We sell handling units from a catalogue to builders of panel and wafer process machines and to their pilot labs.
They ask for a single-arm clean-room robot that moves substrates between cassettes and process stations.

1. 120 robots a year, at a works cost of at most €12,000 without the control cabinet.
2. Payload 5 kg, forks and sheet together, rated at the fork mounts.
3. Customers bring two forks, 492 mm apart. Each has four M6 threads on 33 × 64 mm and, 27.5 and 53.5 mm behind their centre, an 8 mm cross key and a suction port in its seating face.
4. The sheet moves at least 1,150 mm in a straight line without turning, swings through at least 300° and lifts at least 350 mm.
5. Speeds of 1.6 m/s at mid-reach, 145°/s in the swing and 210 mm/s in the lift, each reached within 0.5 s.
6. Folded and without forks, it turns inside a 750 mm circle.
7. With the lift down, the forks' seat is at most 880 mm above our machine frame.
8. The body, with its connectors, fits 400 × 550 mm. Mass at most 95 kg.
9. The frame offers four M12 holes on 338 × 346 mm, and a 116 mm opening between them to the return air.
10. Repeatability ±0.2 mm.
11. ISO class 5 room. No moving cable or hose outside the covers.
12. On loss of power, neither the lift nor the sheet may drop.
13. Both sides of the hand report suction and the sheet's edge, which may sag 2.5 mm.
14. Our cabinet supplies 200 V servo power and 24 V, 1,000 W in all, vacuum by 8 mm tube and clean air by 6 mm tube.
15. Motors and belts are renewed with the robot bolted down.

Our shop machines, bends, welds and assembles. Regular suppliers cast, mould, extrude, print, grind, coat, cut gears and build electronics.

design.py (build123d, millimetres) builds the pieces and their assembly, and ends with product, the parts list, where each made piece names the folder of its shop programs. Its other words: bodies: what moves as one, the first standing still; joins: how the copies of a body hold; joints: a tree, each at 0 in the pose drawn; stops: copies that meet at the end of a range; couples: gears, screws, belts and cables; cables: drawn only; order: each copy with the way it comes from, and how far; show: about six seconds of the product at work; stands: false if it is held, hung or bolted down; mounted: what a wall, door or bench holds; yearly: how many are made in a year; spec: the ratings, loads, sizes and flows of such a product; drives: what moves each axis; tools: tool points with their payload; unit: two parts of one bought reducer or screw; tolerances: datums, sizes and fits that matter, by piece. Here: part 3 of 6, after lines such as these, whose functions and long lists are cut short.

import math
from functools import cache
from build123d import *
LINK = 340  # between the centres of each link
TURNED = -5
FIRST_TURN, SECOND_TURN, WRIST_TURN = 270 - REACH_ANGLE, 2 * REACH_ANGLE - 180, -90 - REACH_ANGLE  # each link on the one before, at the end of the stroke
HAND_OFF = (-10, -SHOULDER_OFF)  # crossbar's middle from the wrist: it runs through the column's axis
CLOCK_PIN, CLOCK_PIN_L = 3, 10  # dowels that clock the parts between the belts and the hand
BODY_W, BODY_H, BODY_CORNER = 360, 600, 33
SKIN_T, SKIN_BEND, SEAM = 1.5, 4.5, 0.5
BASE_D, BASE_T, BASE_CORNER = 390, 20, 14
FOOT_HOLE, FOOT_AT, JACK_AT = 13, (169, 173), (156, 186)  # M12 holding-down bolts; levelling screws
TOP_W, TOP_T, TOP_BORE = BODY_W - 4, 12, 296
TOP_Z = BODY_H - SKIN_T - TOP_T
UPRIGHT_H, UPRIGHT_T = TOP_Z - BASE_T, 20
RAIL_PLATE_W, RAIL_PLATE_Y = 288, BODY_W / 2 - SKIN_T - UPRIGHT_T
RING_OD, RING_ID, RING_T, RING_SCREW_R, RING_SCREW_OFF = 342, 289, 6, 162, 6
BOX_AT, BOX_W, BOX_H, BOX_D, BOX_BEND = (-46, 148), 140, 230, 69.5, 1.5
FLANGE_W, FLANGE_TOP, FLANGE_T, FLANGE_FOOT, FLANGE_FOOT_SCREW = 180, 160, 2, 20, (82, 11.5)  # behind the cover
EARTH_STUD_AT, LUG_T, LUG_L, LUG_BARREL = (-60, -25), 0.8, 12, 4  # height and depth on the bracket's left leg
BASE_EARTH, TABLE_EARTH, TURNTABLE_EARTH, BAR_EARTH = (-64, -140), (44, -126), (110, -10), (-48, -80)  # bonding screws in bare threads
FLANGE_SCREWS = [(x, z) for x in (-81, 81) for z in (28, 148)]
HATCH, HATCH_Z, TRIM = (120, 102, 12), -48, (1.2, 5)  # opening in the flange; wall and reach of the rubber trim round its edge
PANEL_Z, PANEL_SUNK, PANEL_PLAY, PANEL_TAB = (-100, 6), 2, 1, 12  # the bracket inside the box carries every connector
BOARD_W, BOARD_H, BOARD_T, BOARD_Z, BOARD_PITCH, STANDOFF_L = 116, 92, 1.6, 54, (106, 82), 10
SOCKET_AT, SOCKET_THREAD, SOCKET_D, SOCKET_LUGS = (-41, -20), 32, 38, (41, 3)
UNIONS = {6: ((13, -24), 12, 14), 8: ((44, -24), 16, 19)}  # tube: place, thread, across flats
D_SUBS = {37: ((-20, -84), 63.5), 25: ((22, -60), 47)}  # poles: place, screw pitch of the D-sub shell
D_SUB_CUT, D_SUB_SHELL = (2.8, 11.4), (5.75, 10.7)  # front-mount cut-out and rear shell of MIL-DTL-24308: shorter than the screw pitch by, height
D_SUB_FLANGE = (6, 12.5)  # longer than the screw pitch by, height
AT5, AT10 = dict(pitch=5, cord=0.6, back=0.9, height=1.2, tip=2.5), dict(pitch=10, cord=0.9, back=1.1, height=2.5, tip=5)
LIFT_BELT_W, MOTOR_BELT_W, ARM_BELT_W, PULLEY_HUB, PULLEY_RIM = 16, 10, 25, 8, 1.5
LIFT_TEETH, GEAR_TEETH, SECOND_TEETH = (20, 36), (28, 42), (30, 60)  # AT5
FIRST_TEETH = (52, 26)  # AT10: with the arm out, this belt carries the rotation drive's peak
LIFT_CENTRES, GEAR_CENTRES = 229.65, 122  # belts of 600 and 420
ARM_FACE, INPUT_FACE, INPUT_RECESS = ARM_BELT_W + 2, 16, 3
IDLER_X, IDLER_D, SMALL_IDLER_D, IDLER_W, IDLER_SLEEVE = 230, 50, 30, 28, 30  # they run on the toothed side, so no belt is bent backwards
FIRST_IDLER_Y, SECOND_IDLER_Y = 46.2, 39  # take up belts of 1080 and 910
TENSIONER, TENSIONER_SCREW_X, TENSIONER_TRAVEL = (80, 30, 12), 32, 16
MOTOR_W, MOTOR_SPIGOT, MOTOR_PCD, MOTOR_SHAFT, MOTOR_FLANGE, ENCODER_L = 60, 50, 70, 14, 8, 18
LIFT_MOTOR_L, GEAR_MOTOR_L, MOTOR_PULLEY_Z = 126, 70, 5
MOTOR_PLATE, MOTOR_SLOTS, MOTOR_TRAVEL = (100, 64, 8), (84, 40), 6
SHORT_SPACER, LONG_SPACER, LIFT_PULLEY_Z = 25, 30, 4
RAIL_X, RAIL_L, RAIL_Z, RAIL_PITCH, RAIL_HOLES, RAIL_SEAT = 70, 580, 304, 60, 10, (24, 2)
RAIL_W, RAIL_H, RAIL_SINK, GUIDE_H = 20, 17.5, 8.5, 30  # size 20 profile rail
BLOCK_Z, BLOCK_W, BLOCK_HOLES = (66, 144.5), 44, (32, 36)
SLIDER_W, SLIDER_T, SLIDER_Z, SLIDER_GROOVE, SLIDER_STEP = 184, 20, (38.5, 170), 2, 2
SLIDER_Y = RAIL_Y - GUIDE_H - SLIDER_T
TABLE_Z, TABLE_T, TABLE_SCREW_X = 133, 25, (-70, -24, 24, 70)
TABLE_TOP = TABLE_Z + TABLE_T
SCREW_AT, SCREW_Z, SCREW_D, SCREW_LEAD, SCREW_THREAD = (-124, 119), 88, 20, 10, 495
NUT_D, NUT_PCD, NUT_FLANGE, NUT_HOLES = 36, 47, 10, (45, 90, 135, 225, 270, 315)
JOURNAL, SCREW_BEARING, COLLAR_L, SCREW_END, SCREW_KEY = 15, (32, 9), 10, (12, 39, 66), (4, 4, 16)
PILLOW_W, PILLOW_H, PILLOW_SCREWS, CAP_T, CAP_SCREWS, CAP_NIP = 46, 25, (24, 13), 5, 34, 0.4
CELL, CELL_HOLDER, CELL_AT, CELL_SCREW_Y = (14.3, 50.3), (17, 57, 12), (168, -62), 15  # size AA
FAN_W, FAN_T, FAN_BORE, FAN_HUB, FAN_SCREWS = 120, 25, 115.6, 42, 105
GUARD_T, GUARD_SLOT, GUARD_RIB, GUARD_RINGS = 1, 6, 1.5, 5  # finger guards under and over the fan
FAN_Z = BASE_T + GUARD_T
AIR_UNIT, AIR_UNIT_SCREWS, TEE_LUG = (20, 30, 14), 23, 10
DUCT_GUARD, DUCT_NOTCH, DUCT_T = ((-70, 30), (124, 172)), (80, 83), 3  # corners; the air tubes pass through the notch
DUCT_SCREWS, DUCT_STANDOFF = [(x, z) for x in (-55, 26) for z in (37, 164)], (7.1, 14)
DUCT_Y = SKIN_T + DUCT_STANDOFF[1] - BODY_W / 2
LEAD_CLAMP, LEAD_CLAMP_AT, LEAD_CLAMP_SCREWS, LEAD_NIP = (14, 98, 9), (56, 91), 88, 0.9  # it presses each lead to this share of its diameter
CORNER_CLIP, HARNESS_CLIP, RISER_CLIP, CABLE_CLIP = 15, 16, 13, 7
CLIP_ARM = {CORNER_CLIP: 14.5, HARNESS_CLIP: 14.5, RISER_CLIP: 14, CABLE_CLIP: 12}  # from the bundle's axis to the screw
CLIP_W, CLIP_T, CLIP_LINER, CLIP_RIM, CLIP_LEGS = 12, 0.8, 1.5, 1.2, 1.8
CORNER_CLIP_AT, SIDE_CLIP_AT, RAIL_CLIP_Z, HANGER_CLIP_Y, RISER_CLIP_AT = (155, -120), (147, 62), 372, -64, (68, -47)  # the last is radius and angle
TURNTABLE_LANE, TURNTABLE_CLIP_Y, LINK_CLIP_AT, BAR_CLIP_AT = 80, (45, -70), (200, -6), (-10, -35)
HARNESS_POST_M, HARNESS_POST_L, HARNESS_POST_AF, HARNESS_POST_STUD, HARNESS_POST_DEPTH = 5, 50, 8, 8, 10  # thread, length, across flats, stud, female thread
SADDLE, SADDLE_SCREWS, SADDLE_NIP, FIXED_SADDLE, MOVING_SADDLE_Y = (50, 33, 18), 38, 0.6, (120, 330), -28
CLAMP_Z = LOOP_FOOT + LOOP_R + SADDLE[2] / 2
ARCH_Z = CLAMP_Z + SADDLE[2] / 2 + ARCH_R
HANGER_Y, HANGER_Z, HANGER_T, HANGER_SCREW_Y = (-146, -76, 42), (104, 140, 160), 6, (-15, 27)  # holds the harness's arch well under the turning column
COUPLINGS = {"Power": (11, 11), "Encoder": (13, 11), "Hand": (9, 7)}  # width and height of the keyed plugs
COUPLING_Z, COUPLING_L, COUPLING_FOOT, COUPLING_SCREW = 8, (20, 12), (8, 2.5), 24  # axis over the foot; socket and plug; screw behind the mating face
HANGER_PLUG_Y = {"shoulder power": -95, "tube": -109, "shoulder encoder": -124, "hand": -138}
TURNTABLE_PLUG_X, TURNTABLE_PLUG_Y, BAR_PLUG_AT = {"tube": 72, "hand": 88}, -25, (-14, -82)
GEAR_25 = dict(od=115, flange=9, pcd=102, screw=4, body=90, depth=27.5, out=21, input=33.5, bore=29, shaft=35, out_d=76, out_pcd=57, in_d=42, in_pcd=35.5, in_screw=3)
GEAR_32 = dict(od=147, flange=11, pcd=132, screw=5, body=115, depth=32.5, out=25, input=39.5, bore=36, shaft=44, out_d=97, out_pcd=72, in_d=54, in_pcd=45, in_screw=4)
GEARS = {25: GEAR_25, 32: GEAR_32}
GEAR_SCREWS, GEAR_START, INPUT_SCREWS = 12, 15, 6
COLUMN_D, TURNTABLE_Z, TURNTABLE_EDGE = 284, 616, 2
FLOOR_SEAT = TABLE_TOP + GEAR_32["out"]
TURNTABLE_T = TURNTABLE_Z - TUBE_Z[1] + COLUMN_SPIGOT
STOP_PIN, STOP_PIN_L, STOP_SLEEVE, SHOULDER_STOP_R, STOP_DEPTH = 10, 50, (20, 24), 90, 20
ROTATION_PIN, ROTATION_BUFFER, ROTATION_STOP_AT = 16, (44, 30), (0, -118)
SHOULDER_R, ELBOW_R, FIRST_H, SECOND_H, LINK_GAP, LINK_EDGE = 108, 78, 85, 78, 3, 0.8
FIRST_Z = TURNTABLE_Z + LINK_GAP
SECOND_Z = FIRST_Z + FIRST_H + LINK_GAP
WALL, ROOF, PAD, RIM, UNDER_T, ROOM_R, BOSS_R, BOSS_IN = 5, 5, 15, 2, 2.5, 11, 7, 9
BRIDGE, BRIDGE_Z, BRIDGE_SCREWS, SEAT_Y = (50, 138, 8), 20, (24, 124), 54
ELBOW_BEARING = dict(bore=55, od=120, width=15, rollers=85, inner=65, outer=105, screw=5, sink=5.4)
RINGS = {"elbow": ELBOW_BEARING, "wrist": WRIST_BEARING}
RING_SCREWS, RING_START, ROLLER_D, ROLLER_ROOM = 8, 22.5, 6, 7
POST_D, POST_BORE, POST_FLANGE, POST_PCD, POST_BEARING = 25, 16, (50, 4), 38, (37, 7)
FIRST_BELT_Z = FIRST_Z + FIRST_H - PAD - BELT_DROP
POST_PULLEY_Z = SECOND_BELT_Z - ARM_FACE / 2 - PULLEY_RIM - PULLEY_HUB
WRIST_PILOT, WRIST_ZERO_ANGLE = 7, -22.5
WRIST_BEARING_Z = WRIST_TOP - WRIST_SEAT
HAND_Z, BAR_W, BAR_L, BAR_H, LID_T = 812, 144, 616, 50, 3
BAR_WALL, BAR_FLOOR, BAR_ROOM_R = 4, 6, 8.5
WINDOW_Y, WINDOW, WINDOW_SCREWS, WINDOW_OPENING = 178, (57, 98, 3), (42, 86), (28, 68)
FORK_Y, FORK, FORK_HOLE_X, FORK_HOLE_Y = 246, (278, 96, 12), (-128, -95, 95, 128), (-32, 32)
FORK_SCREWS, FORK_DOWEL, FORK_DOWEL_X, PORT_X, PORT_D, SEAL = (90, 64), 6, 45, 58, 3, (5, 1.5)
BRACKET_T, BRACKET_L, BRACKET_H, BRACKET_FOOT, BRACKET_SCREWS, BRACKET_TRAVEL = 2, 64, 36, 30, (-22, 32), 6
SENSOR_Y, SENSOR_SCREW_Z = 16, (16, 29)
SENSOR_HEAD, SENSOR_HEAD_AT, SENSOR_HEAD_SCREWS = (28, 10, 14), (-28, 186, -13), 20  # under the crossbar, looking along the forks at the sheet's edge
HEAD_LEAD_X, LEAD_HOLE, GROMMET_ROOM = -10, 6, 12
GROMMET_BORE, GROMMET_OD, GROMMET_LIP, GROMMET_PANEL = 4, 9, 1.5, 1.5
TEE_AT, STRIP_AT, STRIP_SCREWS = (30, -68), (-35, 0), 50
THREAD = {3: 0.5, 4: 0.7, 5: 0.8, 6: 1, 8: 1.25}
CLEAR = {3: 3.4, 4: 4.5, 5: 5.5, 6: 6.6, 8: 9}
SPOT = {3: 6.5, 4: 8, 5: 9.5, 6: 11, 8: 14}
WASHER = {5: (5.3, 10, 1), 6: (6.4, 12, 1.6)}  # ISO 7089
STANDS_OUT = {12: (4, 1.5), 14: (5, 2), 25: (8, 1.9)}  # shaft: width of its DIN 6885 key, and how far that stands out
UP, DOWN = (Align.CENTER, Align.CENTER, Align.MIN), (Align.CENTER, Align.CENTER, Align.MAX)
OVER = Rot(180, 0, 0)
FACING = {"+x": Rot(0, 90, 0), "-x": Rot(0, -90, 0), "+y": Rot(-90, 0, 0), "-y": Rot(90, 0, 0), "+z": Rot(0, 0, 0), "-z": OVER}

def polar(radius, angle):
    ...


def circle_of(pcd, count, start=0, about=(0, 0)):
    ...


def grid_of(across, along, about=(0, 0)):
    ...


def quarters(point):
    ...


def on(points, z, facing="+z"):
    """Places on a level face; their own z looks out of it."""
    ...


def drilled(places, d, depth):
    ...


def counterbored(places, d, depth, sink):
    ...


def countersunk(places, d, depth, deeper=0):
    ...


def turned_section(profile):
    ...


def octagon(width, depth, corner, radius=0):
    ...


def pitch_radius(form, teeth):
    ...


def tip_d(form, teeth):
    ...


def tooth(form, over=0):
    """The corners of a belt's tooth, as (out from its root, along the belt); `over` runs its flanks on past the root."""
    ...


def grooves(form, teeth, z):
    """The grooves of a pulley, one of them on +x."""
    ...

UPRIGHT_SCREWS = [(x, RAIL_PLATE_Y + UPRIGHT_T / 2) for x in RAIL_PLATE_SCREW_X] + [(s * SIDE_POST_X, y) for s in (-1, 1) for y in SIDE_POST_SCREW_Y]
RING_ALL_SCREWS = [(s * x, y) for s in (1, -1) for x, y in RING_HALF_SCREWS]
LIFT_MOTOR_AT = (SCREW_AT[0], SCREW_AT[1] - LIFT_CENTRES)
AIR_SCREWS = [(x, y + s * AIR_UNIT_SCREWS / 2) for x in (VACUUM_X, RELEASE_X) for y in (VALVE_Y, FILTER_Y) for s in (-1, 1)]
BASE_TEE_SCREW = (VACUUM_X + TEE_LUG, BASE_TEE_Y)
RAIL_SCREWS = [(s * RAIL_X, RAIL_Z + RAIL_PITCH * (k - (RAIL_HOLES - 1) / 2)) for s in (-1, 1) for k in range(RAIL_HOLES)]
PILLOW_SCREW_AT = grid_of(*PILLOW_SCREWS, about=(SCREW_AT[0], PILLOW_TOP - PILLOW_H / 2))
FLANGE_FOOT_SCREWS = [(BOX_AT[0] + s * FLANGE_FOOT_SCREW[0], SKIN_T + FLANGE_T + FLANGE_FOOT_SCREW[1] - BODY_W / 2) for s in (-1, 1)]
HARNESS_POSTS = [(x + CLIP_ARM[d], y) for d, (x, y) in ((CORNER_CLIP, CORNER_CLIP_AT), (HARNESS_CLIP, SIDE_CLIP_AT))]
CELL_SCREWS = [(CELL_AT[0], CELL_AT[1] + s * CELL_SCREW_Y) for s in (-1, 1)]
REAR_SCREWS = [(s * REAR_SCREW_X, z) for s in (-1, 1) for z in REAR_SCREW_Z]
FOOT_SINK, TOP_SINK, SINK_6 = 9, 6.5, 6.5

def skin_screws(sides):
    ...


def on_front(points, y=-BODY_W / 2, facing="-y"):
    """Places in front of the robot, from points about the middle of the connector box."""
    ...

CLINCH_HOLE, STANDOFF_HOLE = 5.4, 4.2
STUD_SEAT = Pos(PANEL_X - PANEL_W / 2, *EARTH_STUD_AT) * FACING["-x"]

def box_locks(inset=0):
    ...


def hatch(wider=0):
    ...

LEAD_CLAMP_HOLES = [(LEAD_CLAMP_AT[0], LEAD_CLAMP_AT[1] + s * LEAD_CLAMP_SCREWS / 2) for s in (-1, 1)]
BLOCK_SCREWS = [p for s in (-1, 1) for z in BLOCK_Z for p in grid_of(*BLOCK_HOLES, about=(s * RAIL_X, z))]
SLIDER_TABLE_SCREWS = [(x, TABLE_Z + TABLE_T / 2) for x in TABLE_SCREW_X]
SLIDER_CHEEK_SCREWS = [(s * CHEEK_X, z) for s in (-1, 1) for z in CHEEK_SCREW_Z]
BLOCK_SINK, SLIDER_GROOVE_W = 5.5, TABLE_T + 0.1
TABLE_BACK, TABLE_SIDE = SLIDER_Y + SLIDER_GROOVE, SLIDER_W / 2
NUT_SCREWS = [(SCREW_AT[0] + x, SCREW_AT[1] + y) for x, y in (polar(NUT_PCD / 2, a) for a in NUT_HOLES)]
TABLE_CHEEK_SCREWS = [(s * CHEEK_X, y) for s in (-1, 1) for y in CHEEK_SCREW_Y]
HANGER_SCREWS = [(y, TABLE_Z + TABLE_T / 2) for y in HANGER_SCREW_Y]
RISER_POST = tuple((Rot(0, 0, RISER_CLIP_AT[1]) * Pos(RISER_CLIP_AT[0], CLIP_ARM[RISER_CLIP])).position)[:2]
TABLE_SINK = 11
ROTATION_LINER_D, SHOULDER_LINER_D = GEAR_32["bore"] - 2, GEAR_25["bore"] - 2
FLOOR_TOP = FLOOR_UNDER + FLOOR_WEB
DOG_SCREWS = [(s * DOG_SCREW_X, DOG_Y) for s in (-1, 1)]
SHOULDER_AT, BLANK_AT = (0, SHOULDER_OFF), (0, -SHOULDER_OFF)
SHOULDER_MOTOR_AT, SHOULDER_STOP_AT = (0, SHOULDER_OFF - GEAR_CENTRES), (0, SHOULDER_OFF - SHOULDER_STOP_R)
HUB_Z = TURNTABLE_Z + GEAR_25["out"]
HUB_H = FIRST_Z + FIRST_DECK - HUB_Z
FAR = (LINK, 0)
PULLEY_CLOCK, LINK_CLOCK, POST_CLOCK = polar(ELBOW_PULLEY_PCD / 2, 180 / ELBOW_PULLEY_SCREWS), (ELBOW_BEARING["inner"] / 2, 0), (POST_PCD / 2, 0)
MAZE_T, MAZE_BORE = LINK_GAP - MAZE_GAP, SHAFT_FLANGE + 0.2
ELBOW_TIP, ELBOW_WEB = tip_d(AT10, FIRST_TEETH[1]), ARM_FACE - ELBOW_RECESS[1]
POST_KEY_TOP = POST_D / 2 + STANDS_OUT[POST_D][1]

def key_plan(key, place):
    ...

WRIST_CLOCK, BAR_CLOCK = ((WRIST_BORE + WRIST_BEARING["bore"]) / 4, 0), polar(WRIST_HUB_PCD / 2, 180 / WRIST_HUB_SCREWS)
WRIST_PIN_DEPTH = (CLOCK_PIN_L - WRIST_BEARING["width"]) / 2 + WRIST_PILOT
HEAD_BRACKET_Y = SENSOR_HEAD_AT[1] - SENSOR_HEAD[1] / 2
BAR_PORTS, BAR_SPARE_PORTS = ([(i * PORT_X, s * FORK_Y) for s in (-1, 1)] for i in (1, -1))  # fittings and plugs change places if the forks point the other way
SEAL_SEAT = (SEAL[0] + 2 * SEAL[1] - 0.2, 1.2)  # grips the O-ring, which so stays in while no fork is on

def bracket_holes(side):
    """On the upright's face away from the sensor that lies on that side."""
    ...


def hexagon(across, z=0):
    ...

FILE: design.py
@cache
def make_dowel(d, length):
    with BuildPart() as dowel:
        revolve(turned_section([(0, 0), (d, 0, 0.1 * d), (d, length, 0.1 * d), (0, length)]), Axis.Z)
    return dowel.part


def make_clinch_nut():
    with BuildPart() as nut:
        revolve(turned_section([(4, -0.9), (CLINCH_HOLE, -0.9), (CLINCH_HOLE, 0), (7.9, 0), (7.9, 2), (4, 2)]), Axis.Z)
    return nut.part


def make_lock_nut():
    with BuildPart() as nut:
        revolve(turned_section([(JOURNAL, 0), (25, 0, 0.5), (25, 7, 0.5), (JOURNAL, 7)]), Axis.Z)
        with PolarLocations(12.5, 4):
            Box(3, 4, 7, align=UP, mode=Mode.SUBTRACT)
    return nut.part


def make_o_ring():
    with BuildPart() as ring:
        Torus(sum(SEAL) / 2, SEAL[1] / 2)
    return ring.part


@cache
def make_ball_bearing_ring(bore, od, width, outer):
    race = bore + 0.32 * (od - bore)
    with BuildPart() as ring:
        inside, outside = (race + 0.2, od) if outer else (bore, race)
        revolve(turned_section([(inside, 0, 0.3), (outside, 0, 0.3), (outside, width, 0.3), (inside, width, 0.3)]), Axis.Z)
    return ring.part


def make_crossed_roller_ring(joint, outer):
    ring = RINGS[joint]
    width, edge = ring["width"], ring["od" if outer else "bore"]
    split_d, track_d = (ring["rollers"] + 0.5,) * 2 if outer else (ring["rollers"] - 0.5, ring["rollers"])
    half = ROLLER_D * math.sqrt(0.5)  # the rollers stand at 45 degrees in a V
    track = [(track_d, width / 2 - half), (track_d + 2 * half, width / 2), (track_d, width / 2 + half)]
    if not outer:
        track = [(split_d, width / 2 - half), *track, (split_d, width / 2 + half)]
    with BuildPart() as part:
        revolve(turned_section([(edge, width, 0.75), (edge, 0, 0.75), (split_d, 0), *track, (split_d, width)]), Axis.Z)
        if outer:
            counterbored(on(circle_of(ring["outer"], RING_SCREWS), width), ring["screw"], width, ring["sink"])
        else:
            drilled(on(circle_of(ring["inner"], RING_SCREWS), width), ring["screw"], width)
    return part.part


BUFFER_STUD = 10


def make_buffer(d, height):
    with BuildPart() as buffer:
        revolve(turned_section([(0, -BUFFER_STUD), (8, -BUFFER_STUD, 0.6), (8, 0), (d, 0), (d, height, 2), (0, height)]), Axis.Z)
    return buffer.part


# ================================================================ bought: drives
def rail_section(play):
    w, waist = RAIL_W / 2 + play, 7.3 + play
    with BuildSketch(Plane.XZ) as section:
        with BuildLine():
            Polyline((0, -play), (w, -play), (w, 8), (waist, 10), (waist, 12), (w, 14), (w, RAIL_H - 1 + play), (w - 1, RAIL_H + play), (0, RAIL_H + play), close=True)
        make_face()
        mirror(about=Plane.YZ)
    return section.sketch


def make_rail():
    with BuildPart() as rail:
        extrude(rail_section(0), RAIL_L / 2, both=True)
        with Locations((0, 0, RAIL_H)):
            with GridLocations(1, RAIL_PITCH, 1, RAIL_HOLES):
                CounterBoreHole(3, SPOT[5] / 2, RAIL_SINK)
    return rail.part


def make_rail_block():
    with BuildPart() as block:
        with Locations((0, 0, GUIDE_H)):
            Box(BLOCK_W, 50.5, GUIDE_H - 4.6, align=DOWN)
        with Locations((0, 0, 4.6)):  # end caps and wipers
            Box(42.6, 77.5, 24, align=UP)
        extrude(rail_section(0.15), 40, both=True, mode=Mode.SUBTRACT)
        drilled(on(grid_of(*BLOCK_HOLES), GUIDE_H), 5, 6)
    return block.part


KEY_TOP = SCREW_END[0] / 2 + STANDS_OUT[SCREW_END[0]][1]
KEY_SEAT = Pos(KEY_TOP - SCREW_KEY[1], 0, -SCREW_END[1] - SCREW_KEY[2] / 2 - 1) * FACING["+x"]


def make_ball_screw():
    """Its shoulder seats on the bearings at z = 0."""
    d, shoulder, end = SCREW_END
    with BuildPart() as screw:
        revolve(turned_section([(0, -end), (d, -end, 0.5), (d, -shoulder), (JOURNAL, -shoulder, 0.5), (JOURNAL, 0), (SCREW_D, 0), (SCREW_D, SCREW_THREAD, 1), (0, SCREW_THREAD)]), Axis.Z)
        extrude(key_plan(SCREW_KEY, KEY_SEAT), SCREW_KEY[1], mode=Mode.SUBTRACT)
    return screw.part


def make_parallel_key(size):
    with BuildPart() as key:
        extrude(key_plan(size, Location()), size[1])
        chamfer(key.faces().sort_by(Axis.Z)[0].edges() + key.faces().sort_by(Axis.Z)[-1].edges(), 0.2)
    return key.part

def make_ball_nut():
    with BuildPart() as nut:
        with BuildSketch():
            Circle(29)
            Rectangle(44, 58, mode=Mode.INTERSECT)
        extrude(amount=NUT_FLANGE)
        Cylinder(NUT_D / 2, 41, align=DOWN)
        Hole(SCREW_D / 2 + 0.1)
        drilled(on([polar(NUT_PCD / 2, a) for a in NUT_HOLES], NUT_FLANGE), CLEAR[6], NUT_FLANGE)
    return nut.part


PLUG_X, PLUG_Z = MOTOR_W / 2 + 10, 10  # the plugs' mouths, and the power plug's height over the encoder


@cache
def make_motor_case(length):
    """The flange face is z = 0 and the shaft points up."""
    with BuildPart() as case:
        with BuildSketch():
            RectangleRounded(MOTOR_W, MOTOR_W, 4)
        extrude(amount=-MOTOR_FLANGE)
        extrude(octagon(MOTOR_W, MOTOR_W, 18), ENCODER_L - length)
        Cylinder(MOTOR_SPIGOT / 2, 3, align=UP)
        drilled(on([(0, 0)], 3), MOTOR_SHAFT + 0.2, 33)
        drilled(on(circle_of(MOTOR_PCD, 4, 45), 0), CLEAR[5], MOTOR_FLANGE)
        with Locations((0, 0, ENCODER_L - length + PLUG_Z)):  # power socket
            Box(PLUG_X, 22, 14, align=(Align.MIN, Align.CENTER, Align.CENTER))
    return case.part


def make_motor_encoder():
    with BuildPart() as encoder:
        extrude(octagon(MOTOR_W - 2, MOTOR_W - 2, 17), -ENCODER_L)
        chamfer(encoder.edges().group_by(Axis.Z)[0], 2)
        with Locations((0, 0, -ENCODER_L / 2)):
            Box(PLUG_X, 16, 10, align=(Align.MIN, Align.CENTER, Align.CENTER))
    return encoder.part


def make_motor_shaft():
    with BuildPart() as shaft:
        revolve(turned_section([(0, -29.8), (MOTOR_SHAFT, -29.8), (MOTOR_SHAFT, 30, 0.5), (0, 30)]), Axis.Z)
        with Locations((0, 0, MOTOR_PULLEY_Z + 1)):
            Box(MOTOR_SHAFT / 2 + STANDS_OUT[MOTOR_SHAFT][1], STANDS_OUT[MOTOR_SHAFT][0], 20, align=(Align.MIN, Align.CENTER, Align.MIN))
    return shaft.part


def make_reducer_housing(size):
    """The flange's lower face is z = 0; the output looks up."""
    g = GEARS[size]
    with BuildPart() as housing:
        revolve(turned_section([(g["shaft"] + 0.9, -g["depth"]), (g["body"], -g["depth"], 0.8), (g["body"], 0), (g["od"], 0), (g["od"], g["flange"]), (g["body"], g["flange"]),
                                (g["body"], g["out"] - 3, 0.8), (g["out_d"] + 0.9, g["out"] - 3), (g["out_d"] + 0.9, 2), (g["shaft"] + 0.9, 2)]), Axis.Z)
        drilled(on(circle_of(g["pcd"], GEAR_SCREWS, GEAR_START), g["flange"]), CLEAR[g["screw"]], g["flange"])
    return housing.part


def make_reducer_output(size):
    g = GEARS[size]
    with BuildPart() as output:
        revolve(turned_section([(g["shaft"] + 0.9, 2.3), (g["out_d"], 2.3), (g["out_d"], g["out"], 0.5), (g["shaft"] + 0.9, g["out"])]), Axis.Z)
        drilled(on(circle_of(g["out_pcd"], GEAR_SCREWS), g["out"]), g["screw"], 1.5 * g["screw"])
    return output.part


def make_reducer_input(size):
    g = GEARS[size]
    with BuildPart() as shaft:
        revolve(turned_section([(g["bore"], -g["input"]), (g["in_d"], -g["input"], 0.5), (g["in_d"], -g["depth"] - 0.4), (g["shaft"], -g["depth"] - 0.4), (g["shaft"], g["out"] + 1, 0.5), (g["bore"], g["out"] + 1)]), Axis.Z)
        drilled(on(circle_of(g["in_pcd"], INPUT_SCREWS), -g["input"], "-z"), g["in_screw"], 1.5 * g["in_screw"])
    return shaft.part


@cache
def make_flanged_pulley(teeth, bore, belt):
    """A stock pulley: the hub's end is z = 0, and its set screw points along x, over the keyway."""
    tip, face, hub = tip_d(AT5, teeth), belt + 2, min(tip_d(AT5, teeth) - 3, bore + 16)
    low, high = PULLEY_HUB + PULLEY_RIM, PULLEY_HUB + PULLEY_RIM + face
    with BuildPart() as pulley:
        revolve(turned_section([(bore, 0), (hub, 0), (hub, PULLEY_HUB), (tip + 5, PULLEY_HUB), (tip + 5, low), (tip, low), (tip, high), (tip + 5, high), (tip + 5, high + PULLEY_RIM), (bore, high + PULLEY_RIM)]), Axis.Z)
        extrude(grooves(AT5, teeth, low), face, mode=Mode.SUBTRACT)
        Box(bore / 2 + STANDS_OUT[bore][1] + 0.3, STANDS_OUT[bore][0], high + PULLEY_RIM, align=(Align.MIN, Align.CENTER, Align.MIN), mode=Mode.SUBTRACT)
        drilled(on([(hub / 2, 0)], PULLEY_HUB / 2, "+x"), 4, hub / 2)
    return pulley.part


SET_SCREW_L = 5


def make_set_screw():
    with BuildPart() as screw:
        revolve(turned_section([(0, -SET_SCREW_L), (4, -SET_SCREW_L, 0.5), (4, 0), (0, 0)]), Axis.Z)
        extrude(hexagon(2), -2, mode=Mode.SUBTRACT)
    return screw.part


def make_belt(form, wheels, width, idler_d=0):
    """An endless belt, anticlockwise round wheels (x, y, teeth, turn of the pulley); teeth = 0 is a plain idler under its teeth."""
    pitch = form["pitch"]
    circles = [(Vector(x, y), pitch_radius(form, teeth) if teeth else idler_d / 2 + form["height"] + form["cord"]) for x, y, teeth, _ in wheels]
    normals = []  # outward, on the run that leaves each wheel
    for (a, ra), (b, rb) in zip(circles, circles[1:] + circles[:1]):
        normals.append(math.atan2((b - a).Y, (b - a).X) - math.acos((ra - rb) / (b - a).length))
    way = lambda angle: Vector(math.cos(angle), math.sin(angle))
    stretches, meshed, length = [], [], 0
    for k, ((centre, radius), (_, _, teeth, turn)) in enumerate(zip(circles, wheels)):
        start, wrap = normals[k - 1], (normals[k] - normals[k - 1]) % math.tau
        stretches.append((length, wrap * radius, lambda s, h, c=centre, r=radius, a=start: c + way(a + s / r) * (r + h)))
        if teeth:
            first = (math.radians(turn) - start) % (math.tau / teeth) * radius
            meshed.append([length + first + pitch * i for i in range(-2, int((wrap * radius - first) / pitch) + 3)])
        length += wrap * radius
        ahead, ahead_radius = circles[(k + 1) % len(circles)]
        leaves, arrives = centre + way(normals[k]) * radius, ahead + way(normals[k]) * ahead_radius
        stretches.append((length, (arrives - leaves).length, lambda s, h, p=leaves, a=normals[k]: p + way(a + math.pi / 2) * s + way(a) * h))
        length += (arrives - leaves).length

    def point(s, h):
        begin, _, place = next(t for t in reversed(stretches) if t[0] <= s % length)
        return place(s % length - begin, h)

    def corners(s):
        root, out = point(s, -form["cord"]), point(s, 1) - point(s, 0)
        return [root + out * h + Vector(-out.Y, out.X) * along for h, along in tooth(form)]

    places = []
    for mesh, following in zip(meshed, [meshed[1][0], meshed[0][0] + length]):
        count = round((following - mesh[-1]) / pitch)
        places += mesh + [mesh[-1] + (following - mesh[-1]) * i / count for i in range(1, count)]
    with BuildPart() as belt:
        with BuildSketch():
            with BuildLine():
                for k, (_, run, place) in enumerate(stretches):
                    ends = [place(f * run, form["back"]) for f in (0, 0.5, 1)]
                    Line(ends[0], ends[2]) if k % 2 else ThreePointArc(*ends)
            make_face()
            Polygon(*[corner for s in places for corner in corners(s)], align=None, mode=Mode.SUBTRACT)
        extrude(amount=width / 2, both=True)
    return belt.part


# ================================================================ bought: air and electrics
def make_fan_frame():
    with BuildPart() as frame:
        with BuildSketch():
            RectangleRounded(FAN_W, FAN_W, 3.5)
            Circle(FAN_BORE / 2, mode=Mode.SUBTRACT)
        extrude(amount=FAN_T)
        Cylinder(FAN_HUB / 2, 3, align=UP)
        for turn in (0, 90):  # struts
            Box(FAN_BORE + 1, 4, 3, align=UP, rotation=(0, 0, turn))
        drilled(on(grid_of(FAN_SCREWS, FAN_SCREWS), FAN_T), 4.3, FAN_T)
    return frame.part


def make_fan_guard():
    with BuildPart() as guard:
        with BuildSketch():
            RectangleRounded(FAN_W, FAN_W, 3.5)
            for ring in range(GUARD_RINGS):
                outer = FAN_BORE / 2 - ring * (GUARD_SLOT + GUARD_RIB)
                Circle(outer, mode=Mode.SUBTRACT)
                Circle(outer - GUARD_SLOT)
            for turn in (0, 90):  # spokes
                Rectangle(FAN_W, 2 * GUARD_RIB, rotation=turn)
        extrude(amount=GUARD_T)
        drilled(on(grid_of(FAN_SCREWS, FAN_SCREWS), GUARD_T), CLEAR[4], GUARD_T)
    return guard.part


def make_fan_rotor():
    with BuildPart() as rotor:
        with Locations((0, 0, 3.2)):
            Cylinder(FAN_HUB / 2, 21, align=UP)
        with Locations((0, 0, 13.5)):
            with PolarLocations(37, 7):
                Box(37, 24, 1.2, rotation=(45, 0, 0))
    return rotor.part


AIR_PORT_Y, AIR_PORT_Z, VALVE_COIL = 21, 7, (20, 15, 14)


def air_unit():
    """A block with a push-in port at each end."""
    with BuildPart() as unit:
        Box(*AIR_UNIT, align=UP)
        with Locations((0, 0, AIR_PORT_Z)):
            Cylinder(6, 2 * AIR_PORT_Y, rotation=(90, 0, 0))
        drilled(on([(0, s * AIR_UNIT_SCREWS / 2) for s in (-1, 1)], AIR_UNIT[2]), CLEAR[4], AIR_UNIT[2])
        for side, facing in ((-1, "-y"), (1, "+y")):
            drilled(on([(0, side * AIR_PORT_Y)], AIR_PORT_Z, facing), 6, 6)
    return unit.part


def make_air_valve():
    with BuildPart() as valve:
        add(air_unit())
        with Locations((0, 0, AIR_UNIT[2])):
            Box(*VALVE_COIL, align=UP)
    return valve.part


def make_air_filter():
    with BuildPart() as unit:
        add(air_unit())
        with Locations((0, 0, AIR_UNIT[2])):  # bowl
            Cylinder(7.5, 14, align=UP)
    return unit.part


SOCKET_BACK, SOCKET_FRONT, CAP_THREAD, CAP_DEPTH = 16, 36, 33, 14


def make_power_socket():
    floor = SOCKET_FRONT - CAP_DEPTH
    with BuildPart() as socket:
        revolve(turned_section([(0, -SOCKET_BACK), (SOCKET_THREAD, -SOCKET_BACK, 1), (SOCKET_THREAD, 0), (SOCKET_D, 0), (SOCKET_D, floor - 2, 1), (CAP_THREAD, floor - 2),
                                (CAP_THREAD, SOCKET_FRONT), (29, SOCKET_FRONT), (29, floor), (0, floor)]), Axis.Z)
        with Locations((0, 0, floor - 6)):
            Cylinder(SOCKET_LUGS[1] / 2, SOCKET_LUGS[0], rotation=(0, 90, 0))
        with Locations(*on(circle_of(21, 9) + circle_of(9, 3), floor)):
            Cylinder(0.8, 10, align=UP)
    return socket.part


def make_socket_cap():
    """Seats on the socket's mouth at z = 0."""
    with BuildPart() as cap:
        revolve(turned_section([(CAP_THREAD, 1 - CAP_DEPTH), (39, 1 - CAP_DEPTH, 1), (39, 5, 2), (4, 5), (4, 6), (0, 6), (0, 0), (CAP_THREAD, 0)]), Axis.Z)
        with Locations((0, 0, -7)):
            with PolarLocations(19.9, 18):
                Cylinder(1, 14, align=UP, mode=Mode.SUBTRACT)
    return cap.part


UNION_BACK, UNION_FRONT = 14, 21


def make_union(tube):
    _, thread, across = UNIONS[tube]
    with BuildPart() as union:
        revolve(turned_section([(0, -UNION_BACK), (thread, -UNION_BACK, 0.5), (thread, UNION_FRONT - 1, 0.5), (tube + 3, UNION_FRONT - 1),
                                (tube + 3, UNION_FRONT), (thread, UNION_FRONT), (thread, UNION_FRONT + 3, 0.8), (0, UNION_FRONT + 3)]), Axis.Z)
        extrude(hexagon(across), 9)
        Hole(3)  # both take a 6 mm tube inside the robot
        drilled(on([(0, 0)], UNION_FRONT + 3), tube, 18)
    return union.part


D_SUB_BACK = 9


def make_d_sub(poles):
    pitch = D_SUBS[poles][1]
    with BuildPart() as socket:
        with BuildSketch():
            RectangleRounded(pitch + D_SUB_FLANGE[0], D_SUB_FLANGE[1], 1)
        extrude(amount=1)
        for width, height, length in ((pitch - 8, 8.4, 7), (pitch - D_SUB_SHELL[0], D_SUB_SHELL[1], -D_SUB_BACK)):
            with BuildSketch() as shell:
                Trapezoid(width, height, 80)
                fillet(shell.vertices(), 2)
            extrude(amount=length)
        with Locations(*[(2.77 * (k - (poles - 1) / 2) / 2, 1.4 if k % 2 else -1.4, 7) for k in range(poles)]):
            Box(1, 1, 4, align=DOWN, mode=Mode.SUBTRACT)
        drilled(on([(s * pitch / 2, 0) for s in (-1, 1)], 1), 3.2, 1)
    return socket.part


def make_jack_post():
    with BuildPart() as post:
        extrude(hexagon(4.75), 4.8)
        revolve(turned_section([(0, -6), (3, -6, 0.3), (3, 0), (0, 0)]), Axis.Z)
        drilled(on([(0, 0)], 4.8), 3, 3.8)
    return post.part


HARNESS_POST_NECK = 1.5 * THREAD[HARNESS_POST_M]


def make_harness_post_standoff():
    with BuildPart() as standoff:
        revolve(turned_section([(0, 0), (1.18 * HARNESS_POST_AF, 0, 0.6), (1.18 * HARNESS_POST_AF, HARNESS_POST_L, 0.6), (0, HARNESS_POST_L)]), Axis.Z)
        extrude(hexagon(HARNESS_POST_AF), HARNESS_POST_L, mode=Mode.INTERSECT)
        drilled(on([(0, 0)], HARNESS_POST_L), HARNESS_POST_M, HARNESS_POST_DEPTH)
        revolve(turned_section([(0, -HARNESS_POST_STUD), (HARNESS_POST_M, -HARNESS_POST_STUD, 0.5), (HARNESS_POST_M, -HARNESS_POST_NECK), (HARNESS_POST_M - 1, -HARNESS_POST_NECK),
                                (HARNESS_POST_M - 1, 0), (0, 0)]), Axis.Z)
    return standoff.part


def make_hatch_trim():
    """Grips the flange, which lies on z = 0."""
    wall, reach = TRIM
    with BuildPart() as trim:
        extrude(Pos(0, 0, -wall) * hatch(reach), FLANGE_T + 2 * wall)
        extrude(hatch(reach), FLANGE_T, mode=Mode.SUBTRACT)
        extrude(hatch(), FLANGE_T)
        extrude(hatch(-wall), FLANGE_T + wall, both=True, mode=Mode.SUBTRACT)
    return trim.part


def make_clinch_stud():
    with BuildPart() as stud:
        revolve(turned_section([(0, 0), (4, 0), (4, 12, 0.48), (0, 12)]), Axis.Z)
    return stud.part


def make_earth_lug():
    """Its ring lies on z = 0, and the wire leaves along +x."""
    with BuildPart() as lug:
        with BuildSketch():
            Circle(4.25)
            Rectangle(LUG_L - 4, 3.4, align=(Align.MIN, Align.CENTER))
        extrude(amount=LUG_T)
        with Locations(Pos(LUG_L, 0, LUG_BARREL / 2) * FACING["+x"]):
            Cylinder(LUG_BARREL / 2, 5, align=DOWN)
        drilled(on([(LUG_L, 0)], LUG_BARREL / 2, "+x"), 2.2, 5)
        drilled(on([(0, 0)], LUG_T), 4.3, LUG_T)
    return lug.part


CELL_FLOOR = 2
CELL_PLACE = Pos(0, -CELL[1] / 2, CELL_FLOOR + CELL[0] / 2) * FACING["+y"]


def make_cell_holder():
    """Its walls spring over the cell's middle."""
    with BuildPart() as holder:
        Box(*CELL_HOLDER, align=UP)
        with Locations(CELL_PLACE):
            Cylinder(CELL[0] / 2 + 0.02, CELL[1], align=UP, mode=Mode.SUBTRACT)
        screws = on([(0, s * CELL_SCREW_Y) for s in (-1, 1)], CELL_FLOOR)
        drilled([p * Pos(0, 0, 2) for p in screws], 7, 2)
        countersunk(screws, 3, CELL_FLOOR)
    return holder.part


def make_cell():
    with BuildPart() as cell:
        revolve(turned_section([(0, 0), (CELL[0], 0, 0.4), (CELL[0], CELL[1] - 1.2, 0.4), (5.1, CELL[1] - 1.2), (5.1, CELL[1]), (0, CELL[1])]), Axis.Z)
    return cell.part


def clip_axis(d):
    """Height of the bundle over the face that a P-clip lies on."""
    return d / 2 + CLIP_LINER + CLIP_T


def make_clip_band(d):
    """A P-clip on z = 0, with its bundle along y and its screw at +x."""
    height, end, upper = clip_axis(d), CLIP_ARM[d] + CLIP_W / 2, CLIP_LEGS - CLIP_T / 2
    loop, bend = height - CLIP_T / 2, 1.5 + CLIP_T / 2
    fall = math.degrees(math.asin((height - upper - bend) / (loop + bend)))
    knee = polar(loop + bend, fall)[0]
    with BuildPart() as band:
        with BuildLine(Plane.XZ) as path:
            Line((end, CLIP_T / 2), (0, CLIP_T / 2))
            CenterArc((0, height), loop, -90, -270 - fall)
            CenterArc((knee, upper + bend), bend, 180 - fall, 90 + fall)
            Line((knee, upper), (end, upper))
        with BuildSketch(Plane((end, 0, CLIP_T / 2), (0, 1, 0), (-1, 0, 0))):
            Rectangle(CLIP_W, CLIP_T)
        sweep(path=path.line)
        drilled(on([(CLIP_ARM[d], 0)], CLIP_LEGS), 5.3, CLIP_LEGS)
        fillet(band.edges().filter_by(Axis.Z).group_by(Axis.X)[-1], 0.4 * CLIP_W)
    return band.part


def make_clip_liner(d):
    with BuildPart() as liner:
        with BuildSketch(Plane.YZ) as channel:  # grips the band's edges
            with Locations((0, CLIP_LINER / 2)):
                Rectangle(CLIP_W + 2 * CLIP_RIM, 2 * CLIP_T + CLIP_LINER)
            with Locations((0, CLIP_T / 2)):
                Rectangle(CLIP_W + 0.1, CLIP_T + 0.1, mode=Mode.SUBTRACT)
            with Locations((0, -0.5)):
                Rectangle(CLIP_W - 4, 1.2, mode=Mode.SUBTRACT)
        extrude(amount=0.3 * d + 2.2)
        revolve(channel.sketch, Axis((0, 0, clip_axis(d)), (0, 1, 0)), 265 + 1.8 * d)
        split(bisect_by=Plane.XY)  # the screw presses its lips flat
    return liner.part


def coupling_foot():
    """Under the half that lies toward -x, with its screw behind it."""
    width, thick = COUPLING_FOOT
    with BuildPart() as foot:
        Box(COUPLING_SCREW + width / 2, width, thick, align=(Align.MAX, Align.CENTER, Align.MIN))
        Box(COUPLING_L[0], width, COUPLING_Z - 3.2, align=(Align.MAX, Align.CENTER, Align.MIN))
        drilled(on([(-COUPLING_SCREW, 0)], thick), 3.2, thick)
    return foot.part


def coupling_nose(kind, wall):
    """Its slanted sides key the plug."""
    width, height = COUPLINGS[kind]
    with BuildSketch(Plane.YZ) as nose:
        with Locations((0, COUPLING_Z)):
            Trapezoid(width - 2 * wall, height - 2 * wall, 80)
    return nose.sketch


def make_coupling_socket(kind):
    """The plug comes from +x, and seats at x = 0."""
    with BuildPart() as socket:
        add(coupling_foot())
        with Locations((0, 0, COUPLING_Z)):
            Box(COUPLING_L[0], *COUPLINGS[kind], align=(Align.MAX, Align.CENTER, Align.CENTER))
        extrude(coupling_nose(kind, 1), -9, mode=Mode.SUBTRACT)
    return socket.part


def make_coupling_plug(kind):
    with BuildPart() as plug:
        with Locations((0, 0, COUPLING_Z)):
            Box(COUPLING_L[1], *COUPLINGS[kind], align=(Align.MIN, Align.CENTER, Align.CENTER))
        extrude(coupling_nose(kind, 1.1), -8)
        with Locations((1, 0, COUPLING_Z + COUPLINGS[kind][1] / 2)):  # latch
            Box(14, 3, 1.5, align=UP)
    return plug.part


def make_tube_union(tube):
    """Takes the 6 mm tube from -x, and a tube of the size given from +x."""
    back, front = COUPLING_L
    with BuildPart() as union:
        add(coupling_foot())
        with Locations(Pos(front, 0, COUPLING_Z) * FACING["+x"]):
            Cylinder(6, back + front, align=DOWN)
        drilled(on([(front, 0)], COUPLING_Z, "+x"), tube, back + front)
        drilled(on([(-back, 0)], COUPLING_Z, "-x"), 6, back - 5)
    return union.part


SENSOR, SENSOR_Z, SWITCH_PORT_Y, SWITCH_PORT_Z = (12, 22, 32), 7, 17, 7


def hand_sensor(side):
    """Lies against the bracket's upright on that side: the optical sensor's amplifier at -1, the vacuum switch at +1. Their displays show through the window."""
    x = side * (BRACKET_T + SENSOR[0]) / 2
    with BuildPart() as sensor:
        with Locations((x, side * SENSOR_Y, SENSOR_Z)):
            Box(*SENSOR, align=UP)
        with Locations((x, side * SENSOR_Y, SENSOR_Z + SENSOR[2])):
            Box(8, 17, 0.6, align=DOWN, mode=Mode.SUBTRACT)
        if side > 0:  # a push-in port at each end
            with Locations((x + 0.5, SENSOR_Y, SENSOR_Z + SWITCH_PORT_Z)):
                Cylinder(5, 2 * SWITCH_PORT_Y, rotation=(90, 0, 0))
        drilled([p * Pos(0, 0, -BRACKET_T) for p in bracket_holes(side)], 3, 7)
    return sensor.part


def make_optical_sensor():
    return hand_sensor(-1)


def make_vacuum_switch():
    return hand_sensor(1)


def make_sensor_head():
    """Its lenses look along +x from its middle, and the lead leaves upward."""
    length, width, _ = SENSOR_HEAD
    with BuildPart() as head:
        Box(*SENSOR_HEAD)
        with Locations(*[(length / 2, s * width / 4, 0) for s in (-1, 1)]):
            Box(1.2, 3.5, 10, mode=Mode.SUBTRACT)
        drilled(on([(s * SENSOR_HEAD_SCREWS / 2, width / 2) for s in (-1, 1)], 0, "+y"), 3, width)
    return head.part


def make_grommet():
    """The panel's face is z = 0, and the panel lies under it."""
    with BuildPart() as grommet:
        with Locations((0, 0, GROMMET_LIP / 2), (0, 0, -GROMMET_PANEL - GROMMET_LIP / 2)):
            Cylinder(GROMMET_OD / 2, GROMMET_LIP)
        fillet(grommet.edges(), 0.4 * GROMMET_LIP)
        Cylinder(LEAD_HOLE / 2, GROMMET_PANEL, align=DOWN)
        drilled(on([(0, 0)], GROMMET_LIP), GROMMET_BORE, GROMMET_PANEL + 2 * GROMMET_LIP)
        rims = grommet.edges().filter_by(GeomType.CIRCLE).filter_by(lambda edge: abs(edge.radius - GROMMET_BORE / 2) < 0.01)
        fillet(rims, 0.2 * GROMMET_LIP)
    return grommet.part


def make_port_plug():
    with BuildPart() as plug:
        revolve(turned_section([(0, -4), (5, -4, 0.4), (5, 0), (8, 0), (8, 3, 0.4), (0, 3)]), Axis.Z)
        extrude(hexagon(2.5, 3), -2.5, mode=Mode.SUBTRACT)
    return plug.part


ELBOW_FITTING_Z, ELBOW_FITTING_REACH = 14, 20


def make_elbow_fitting():
    with BuildPart() as fitting:
        revolve(turned_section([(2.5, -4), (5, -4, 0.4), (5, 0), (8, 0), (8, 4), (12, 4), (12, ELBOW_FITTING_Z + 7, 2), (0, ELBOW_FITTING_Z + 7), (0, ELBOW_FITTING_Z), (2.5, ELBOW_FITTING_Z)]), Axis.Z)
        extrude(hexagon(8), 4)
        with Locations(Pos(0, 0, ELBOW_FITTING_Z) * FACING["+x"]):
            Cylinder(5.5, ELBOW_FITTING_REACH, align=UP)
        drilled(on([(ELBOW_FITTING_REACH, 0)], ELBOW_FITTING_Z, "+x"), 6, ELBOW_FITTING_REACH)
        drilled(on([(0, 0)], ELBOW_FITTING_Z), 2.5, ELBOW_FITTING_Z + 4)
    return fitting.part


TEE_ARM, TEE_Z = 20, 7


def make_tee(branch):
    """Its run lies along y and its branch points to -x."""
    with BuildPart() as tee:
        with Locations((0, 0, TEE_Z)):
            Cylinder(6.5, 2 * TEE_ARM, rotation=(90, 0, 0))
            Cylinder(6, TEE_ARM, rotation=(0, -90, 0), align=UP)
        Box(15, 10, 6, align=(Align.MIN, Align.CENTER, Align.MIN))
        drilled(on([(0, TEE_ARM)], TEE_Z, "+y"), 6, 2 * TEE_ARM)
        drilled(on([(-TEE_ARM, 0)], TEE_Z, "-x"), branch - 0.1, TEE_ARM)
        drilled(on([(TEE_LUG, 0)], 6), 3.2, 6)
    return tee.part


STRIP = (16, 40, 14)


def make_terminal_strip():
    with BuildPart() as strip:
        Box(*STRIP, align=UP)
        Box(10, STRIP_SCREWS + 8, 6, align=UP)
        drilled(on([(0, 6 * k - 15) for k in range(6)], STRIP[2]), 3.5, 3)
        drilled(on([(0, s * STRIP_SCREWS / 2) for s in (-1, 1)], 6), 3.2, 6)
    return strip.part


# ================================================================ where everything stands
def turn(angle):
    return Rot(0, 0, angle)


def rise(z):
    return Pos(0, 0, z)


def within(frame, places):
    return [frame * p for p in places]


COLUMN = turn(TURNED)
SHOULDER = COLUMN * Pos(*SHOULDER_AT)
FIRST = SHOULDER * turn(FIRST_TURN)
ELBOW = FIRST * Pos(*FAR)
SECOND = ELBOW * turn(SECOND_TURN)
WRIST_SEAT_AT = SECOND * Pos(*FAR)
WRIST = WRIST_SEAT_AT * turn(WRIST_TURN)
HAND = WRIST * Pos(*HAND_OFF, HAND_Z)
FLANGE = on_front([(0, 0)], SKIN_T + FLANGE_T - BODY_W / 2)[0]
BOX = FLANGE * rise(FLANGE_T + BOX_D)
BOARD = FLANGE * Pos(0, BOARD_Z, STANDOFF_L)
PANEL, DUCT = BOX * rise(-PANEL_SUNK), Pos(0, DUCT_Y + DUCT_T, 0) * FACING["-y"]
RAIL_FACE = Pos(0, RAIL_PLATE_Y, 0) * FACING["-y"]
SLIDER = Pos(0, SLIDER_Y, 0) * FACING["-y"]
BALL_SCREW = Pos(*SCREW_AT, SCREW_Z) * turn(180)
ROTATION_GEAR, SHOULDER_GEAR = rise(TABLE_TOP), SHOULDER * rise(TURNTABLE_Z)
ROTATION_INPUT, SHOULDER_INPUT = ROTATION_GEAR * rise(-GEAR_32["input"]), SHOULDER_GEAR * rise(-GEAR_25["input"])
MOTOR_SEATS = [Pos(*LIFT_MOTOR_AT, BASE_T + SHORT_SPACER + MOTOR_PLATE[2]) * OVER,
               Pos(0, -GEAR_CENTRES, TABLE_Z - LONG_SPACER - MOTOR_PLATE[2]),
               COLUMN * Pos(*SHOULDER_MOTOR_AT, TURNTABLE_Z - TURNTABLE_T - SHORT_SPACER - MOTOR_PLATE[2])]
MOTORS = [MOTOR_SEATS[0] * turn(90), MOTOR_SEATS[1], MOTOR_SEATS[2]]
MOTOR_LENGTHS = (LIFT_MOTOR_L, GEAR_MOTOR_L, GEAR_MOTOR_L)
MOTOR_PULLEYS = [m * rise(z) for m, z in zip(MOTORS, (LIFT_PULLEY_Z, MOTOR_PULLEY_Z, MOTOR_PULLEY_Z))]
SCREW_PULLEY, POST_PULLEY = BALL_SCREW * rise(-SCREW_END[1]) * OVER, ELBOW * rise(POST_PULLEY_Z)
PADS = [(FIRST, FIRST_Z + FIRST_H - PAD, FIRST_IDLER_Y), (SECOND, SECOND_Z + SECOND_H - PAD, SECOND_IDLER_Y)]
TENSIONERS = [link * Pos(IDLER_X, s * y, z) * OVER for link, z, y in PADS for s in (-1, 1)]
HANGER, CLAMP_X = Location(Plane.YZ.offset(TABLE_SIDE)), TABLE_SIDE + HANGER_T
SADDLES = [Pos(FIXED_SADDLE[0], RAIL_PLATE_Y, FIXED_SADDLE[1]) * turn(180), Pos(CLAMP_X, MOVING_SADDLE_Y, CLAMP_Z) * turn(-90)]
POSTS = on(HARNESS_POSTS, BASE_T) + on([RISER_POST], TABLE_Z, "-z")
UNDER_TURNTABLE, ON_HANGER, IN_BAR = COLUMN * rise(TURNTABLE_Z - TURNTABLE_T), HANGER * rise(HANGER_T), HAND * rise(BAR_FLOOR)
CLIPS = {  # name: size, places
    "Corner clip": (CORNER_CLIP, on([CORNER_CLIP_AT], BASE_T + HARNESS_POST_L)),
    "Harness clip": (HARNESS_CLIP, [Pos(*SIDE_CLIP_AT, BASE_T + HARNESS_POST_L), RAIL_FACE * Pos(FIXED_SADDLE[0], RAIL_CLIP_Z), ON_HANGER * Pos(HANGER_CLIP_Y, ARCH_Z) * turn(-90)]),
    "Riser clip": (RISER_CLIP, [turn(RISER_CLIP_AT[1]) * Pos(RISER_CLIP_AT[0], 0, TABLE_Z - HARNESS_POST_L) * OVER * turn(-90), UNDER_TURNTABLE * Pos(TURNTABLE_LANE, TURNTABLE_CLIP_Y[0]) * OVER]),
    "Cable clip": (CABLE_CLIP, [link * Pos(*LINK_CLIP_AT, z) * OVER * turn(-90) for link, z, _ in PADS] + [UNDER_TURNTABLE * Pos(TURNTABLE_LANE, TURNTABLE_CLIP_Y[1]) * OVER, IN_BAR * Pos(*BAR_CLIP_AT)]),
}
HANGER_PLUGS = {name: ON_HANGER * Pos(y, HANGER_Z[0]) * turn(-90) for name, y in HANGER_PLUG_Y.items()}
TURNTABLE_PLUGS = {name: UNDER_TURNTABLE * Pos(x, TURNTABLE_PLUG_Y) * OVER * turn(90) for name, x in TURNTABLE_PLUG_X.items()}
BAR_PLUG = IN_BAR * Pos(*BAR_PLUG_AT) * turn(90)
HAND_PLUGS = [HANGER_PLUGS["hand"], TURNTABLE_PLUGS["hand"], BAR_PLUG]
DOOR = COLUMN * turn(-90)
LINERS = [(COLUMN * rise(FLOOR_SEAT + FLOOR_TOP), ROTATION_LINER_D), (FIRST * rise(HUB_Z + HUB_H + 4), SHOULDER_LINER_D)]
EARTH_STUD = BOX * STUD_SEAT * rise(-SKIN_T) * OVER
EARTH_POINTS = [(Pos(*BASE_EARTH, BASE_T), (-90, -130)), (Pos(*TABLE_EARTH, TABLE_TOP), (-25, 40)),  # place, and the way that each lug on it points
                (COLUMN * Pos(*TURNTABLE_EARTH, TURNTABLE_Z - TURNTABLE_T) * OVER, (-90, 90)), (HAND * Pos(*BAR_EARTH, BAR_FLOOR), (45,))]
EARTH_LUGS = [EARTH_STUD * turn(-90), EARTH_STUD * rise(LUG_T) * turn(180)] + [place * rise((k + 1) * LUG_T) * turn(way) for place, ways in EARTH_POINTS for k, way in enumerate(ways)]
JACK_POSTS = [(x + s * pitch / 2, y) for (x, y), pitch in D_SUBS.values() for s in (-1, 1)]
MOTOR_WASHERS = [within(m, on(grid_of(*MOTOR_SLOTS), 0, "-z")) for m in MOTOR_SEATS]
TENSIONER_WASHERS = [p for t in TENSIONERS for p in within(t, on([(s * TENSIONER_SCREW_X, 0) for s in (-1, 1)], TENSIONER[2]))]
FORK_PLATES = within(HAND, on([(0, s * FORK_Y) for s in (-1, 1)], 0))
BRACKETS = within(HAND, on([(0, s * WINDOW_Y) for s in (-1, 1)], BAR_FLOOR))
HEAD_BRACKETS = [HAND * Pos(SENSOR_HEAD_AT[0], s * HEAD_BRACKET_Y) * turn(90 - 90 * s) for s in (-1, 1)]
ELBOW_FITTINGS = [port * turn(180) for port in within(HAND, on(BAR_PORTS, BAR_FLOOR))]
PORT_SEALS = within(HAND, on(BAR_PORTS, -SEAL_SEAT[1] / 2) + on(BAR_PORTS, SEAL_SEAT[1] - FORK[2] - SEAL[1] / 2))
SHOULDER_STOP, ROTATION_STOP = COLUMN * Pos(*SHOULDER_STOP_AT, TURNTABLE_Z - STOP_DEPTH), Pos(*ROTATION_STOP_AT, TABLE_Z)
NUT_WASHERS = on(NUT_SCREWS, TABLE_TOP + NUT_FLANGE)
ELBOW_RING_Z = FIRST_Z + FIRST_H - ELBOW_BEARING["width"]
ELBOW_PULLEY_Z = FIRST_BELT_Z - ARM_FACE / 2

CLOCK_PINS = [SECOND * Pos(*PULLEY_CLOCK, ELBOW_PULLEY_Z + ELBOW_WEB - CLOCK_PIN_L / 2), SECOND * Pos(*LINK_CLOCK, SECOND_Z - MAZE_T), ELBOW * Pos(*POST_CLOCK, FIRST_Z + BRIDGE_Z + POST_FLANGE[1] - CLOCK_PIN_L),
              WRIST * Pos(*WRIST_CLOCK, WRIST_BEARING_Z + WRIST_PILOT - WRIST_PIN_DEPTH), WRIST * Pos(*BAR_CLOCK, HAND_Z + BAR_FLOOR - CLOCK_PIN_L)]
SCREW_BEARINGS = [BALL_SCREW * rise(-k * SCREW_BEARING[1]) for k in (2, 1)]
LIFT_WHEELS = [(0, 0, LIFT_TEETH[1], 0), (0, -LIFT_CENTRES, LIFT_TEETH[0], -90)]
GEAR_WHEELS = [(0, 0, GEAR_TEETH[1], 0), (0, -GEAR_CENTRES, GEAR_TEETH[0], 0)]
FIRST_WHEELS = [(0, 0, FIRST_TEETH[0], -FIRST_TURN), (IDLER_X, -FIRST_IDLER_Y, 0, 0), (LINK, 0, FIRST_TEETH[1], SECOND_TURN), (IDLER_X, FIRST_IDLER_Y, 0, 0)]
SECOND_WHEELS = [(0, 0, SECOND_TEETH[0], -SECOND_TURN), (IDLER_X, -SECOND_IDLER_Y, 0, 0), (LINK, 0, SECOND_TEETH[1], WRIST_TURN), (IDLER_X, SECOND_IDLER_Y, 0, 0)]
SET_SCREWS = [p * Pos(r + SET_SCREW_L, 0, PULLEY_HUB / 2) * FACING["+x"] for p, r in
              [*[(m, MOTOR_SHAFT / 2 + STANDS_OUT[MOTOR_SHAFT][1]) for m in MOTOR_PULLEYS], (SCREW_PULLEY, KEY_TOP), (POST_PULLEY, POST_KEY_TOP)]]
CAP, FLAT, BUTTON = "ISO4762", "ISO10642", "ISO7380"

# name: standard, thread, length, places
SCREWS = {
    "Base screw": (CAP, 8, 25, on(UPRIGHT_SCREWS, FOOT_SINK, "-z")),
    "Levelling screw": (CAP, 8, 35, on(quarters(JACK_AT), 35)),
    "Top plate screw": (CAP, 6, 20, on(UPRIGHT_SCREWS, TOP_Z + TOP_T - TOP_SINK)),
    "Ring screw": (FLAT, 4, 16, on(RING_ALL_SCREWS, BODY_H + RING_T)),
    "Side cover screw": (BUTTON, 4, 8, skin_screws([-1, 1])),
    "Rear cover screw": (BUTTON, 4, 8, within(RAIL_FACE, on(REAR_SCREWS, -UPRIGHT_T - SKIN_T, "-z"))),
    "Box screw": (BUTTON, 4, 6, on_front(FLANGE_SCREWS) + within(BOX, box_locks())),
    "Flange foot screw": (BUTTON, 5, 10, on(FLANGE_FOOT_SCREWS, BASE_T + FLANGE_T)),
    "Earth screw": (BUTTON, 4, 8, [place * rise((len(ways) + 1) * LUG_T) for place, ways in EARTH_POINTS]),
    "Cell holder screw": (FLAT, 3, 8, on(CELL_SCREWS, BASE_T + CELL_FLOOR)),
    **{f"{name} screw": (CAP if d > RISER_CLIP else BUTTON, 5, 8, [clip * Pos(CLIP_ARM[d], 0, CLIP_LEGS) for clip in clips]) for name, (d, clips) in CLIPS.items()},
    "Coupling screw": (BUTTON, 3, 8, [p * Pos(-COUPLING_SCREW, 0, COUPLING_FOOT[1]) for p in (*HANGER_PLUGS.values(), *TURNTABLE_PLUGS.values(), BAR_PLUG)]),
    "Guard screw": (FLAT, 4, 12, within(DUCT, on(DUCT_SCREWS, 0, "-z"))),
    "Lead clamp screw": (BUTTON, 3, 12, within(DUCT, on(LEAD_CLAMP_HOLES, DUCT_T + LEAD_CLAMP[2]))),
    "Board screw": (BUTTON, 3, 8, within(BOARD, on(grid_of(*BOARD_PITCH), BOARD_T))),
    "Rail screw": (CAP, 5, 20, within(RAIL_FACE, on(RAIL_SCREWS, RAIL_H - RAIL_SINK - RAIL_SEAT[1]))),
    "Bearing block screw": (CAP, 6, 25, within(RAIL_FACE, on(PILLOW_SCREW_AT, SINK_6 - UPRIGHT_T, "-z"))),
    "Bearing cap screw": (CAP, 4, 12, within(BALL_SCREW, on(grid_of(CAP_SCREWS, CAP_SCREWS), CAP_T))),
    "Fan screw": (CAP, 4, 35, on(grid_of(FAN_SCREWS, FAN_SCREWS), FAN_Z + FAN_T + GUARD_T)),
    "Valve screw": (CAP, 4, 20, on(AIR_SCREWS, BASE_T + AIR_UNIT[2])),
    "Tee screw": (CAP, 3, 12, on([BASE_TEE_SCREW], BASE_T + 6)),
    "Saddle screw": (CAP, 5, 40, [p for s in SADDLES for p in within(s, on([(i * SADDLE_SCREWS / 2, SADDLE[1]) for i in (-1, 1)], 0, "+y"))]),
    "Motor screw": (CAP, 5, 16, [p for m in MOTOR_SEATS for p in within(m, on(circle_of(MOTOR_PCD, 4, 45), -MOTOR_FLANGE, "-z"))]),
    "Short spacer screw": (CAP, 6, 45, [p * rise(WASHER[6][2]) for p in MOTOR_WASHERS[0] + MOTOR_WASHERS[2]]),
    "Long spacer screw": (CAP, 6, 50, [p * rise(WASHER[6][2]) for p in MOTOR_WASHERS[1]]),
    "Block screw": (CAP, 5, 20, within(SLIDER, on(BLOCK_SCREWS, -BLOCK_SINK))),
    "Slider screw": (CAP, 6, 25, within(SLIDER, on(SLIDER_CHEEK_SCREWS + SLIDER_TABLE_SCREWS, SINK_6 - SLIDER_T, "-z"))),
    "Cheek screw": (CAP, 6, 25, on(TABLE_CHEEK_SCREWS, TABLE_TOP - TABLE_SINK)),
    "Ball nut screw": (CAP, 5, 22, [p * rise(WASHER[5][2]) for p in NUT_WASHERS]),
    "Hanger screw": (FLAT, 5, 16, within(HANGER, on(HANGER_SCREWS, HANGER_T))),
    "Dog screw": (CAP, 6, 12, within(COLUMN, on(DOG_SCREWS, FLOOR_SEAT + FLOOR_TOP))),
    "Rotation reducer screw": (CAP, 5, 20, on(circle_of(GEAR_32["pcd"], GEAR_SCREWS, GEAR_START), TABLE_TOP + GEAR_32["flange"])),
    "Rotation input screw": (CAP, 4, 18, within(ROTATION_INPUT, on(circle_of(GEAR_32["in_pcd"], INPUT_SCREWS), INPUT_RECESS - INPUT_FACE, "-z"))),
    "Column floor screw": (CAP, 5, 25, within(COLUMN, on(circle_of(GEAR_32["out_pcd"], GEAR_SCREWS), FLOOR_SEAT + FLOOR_TOP))),
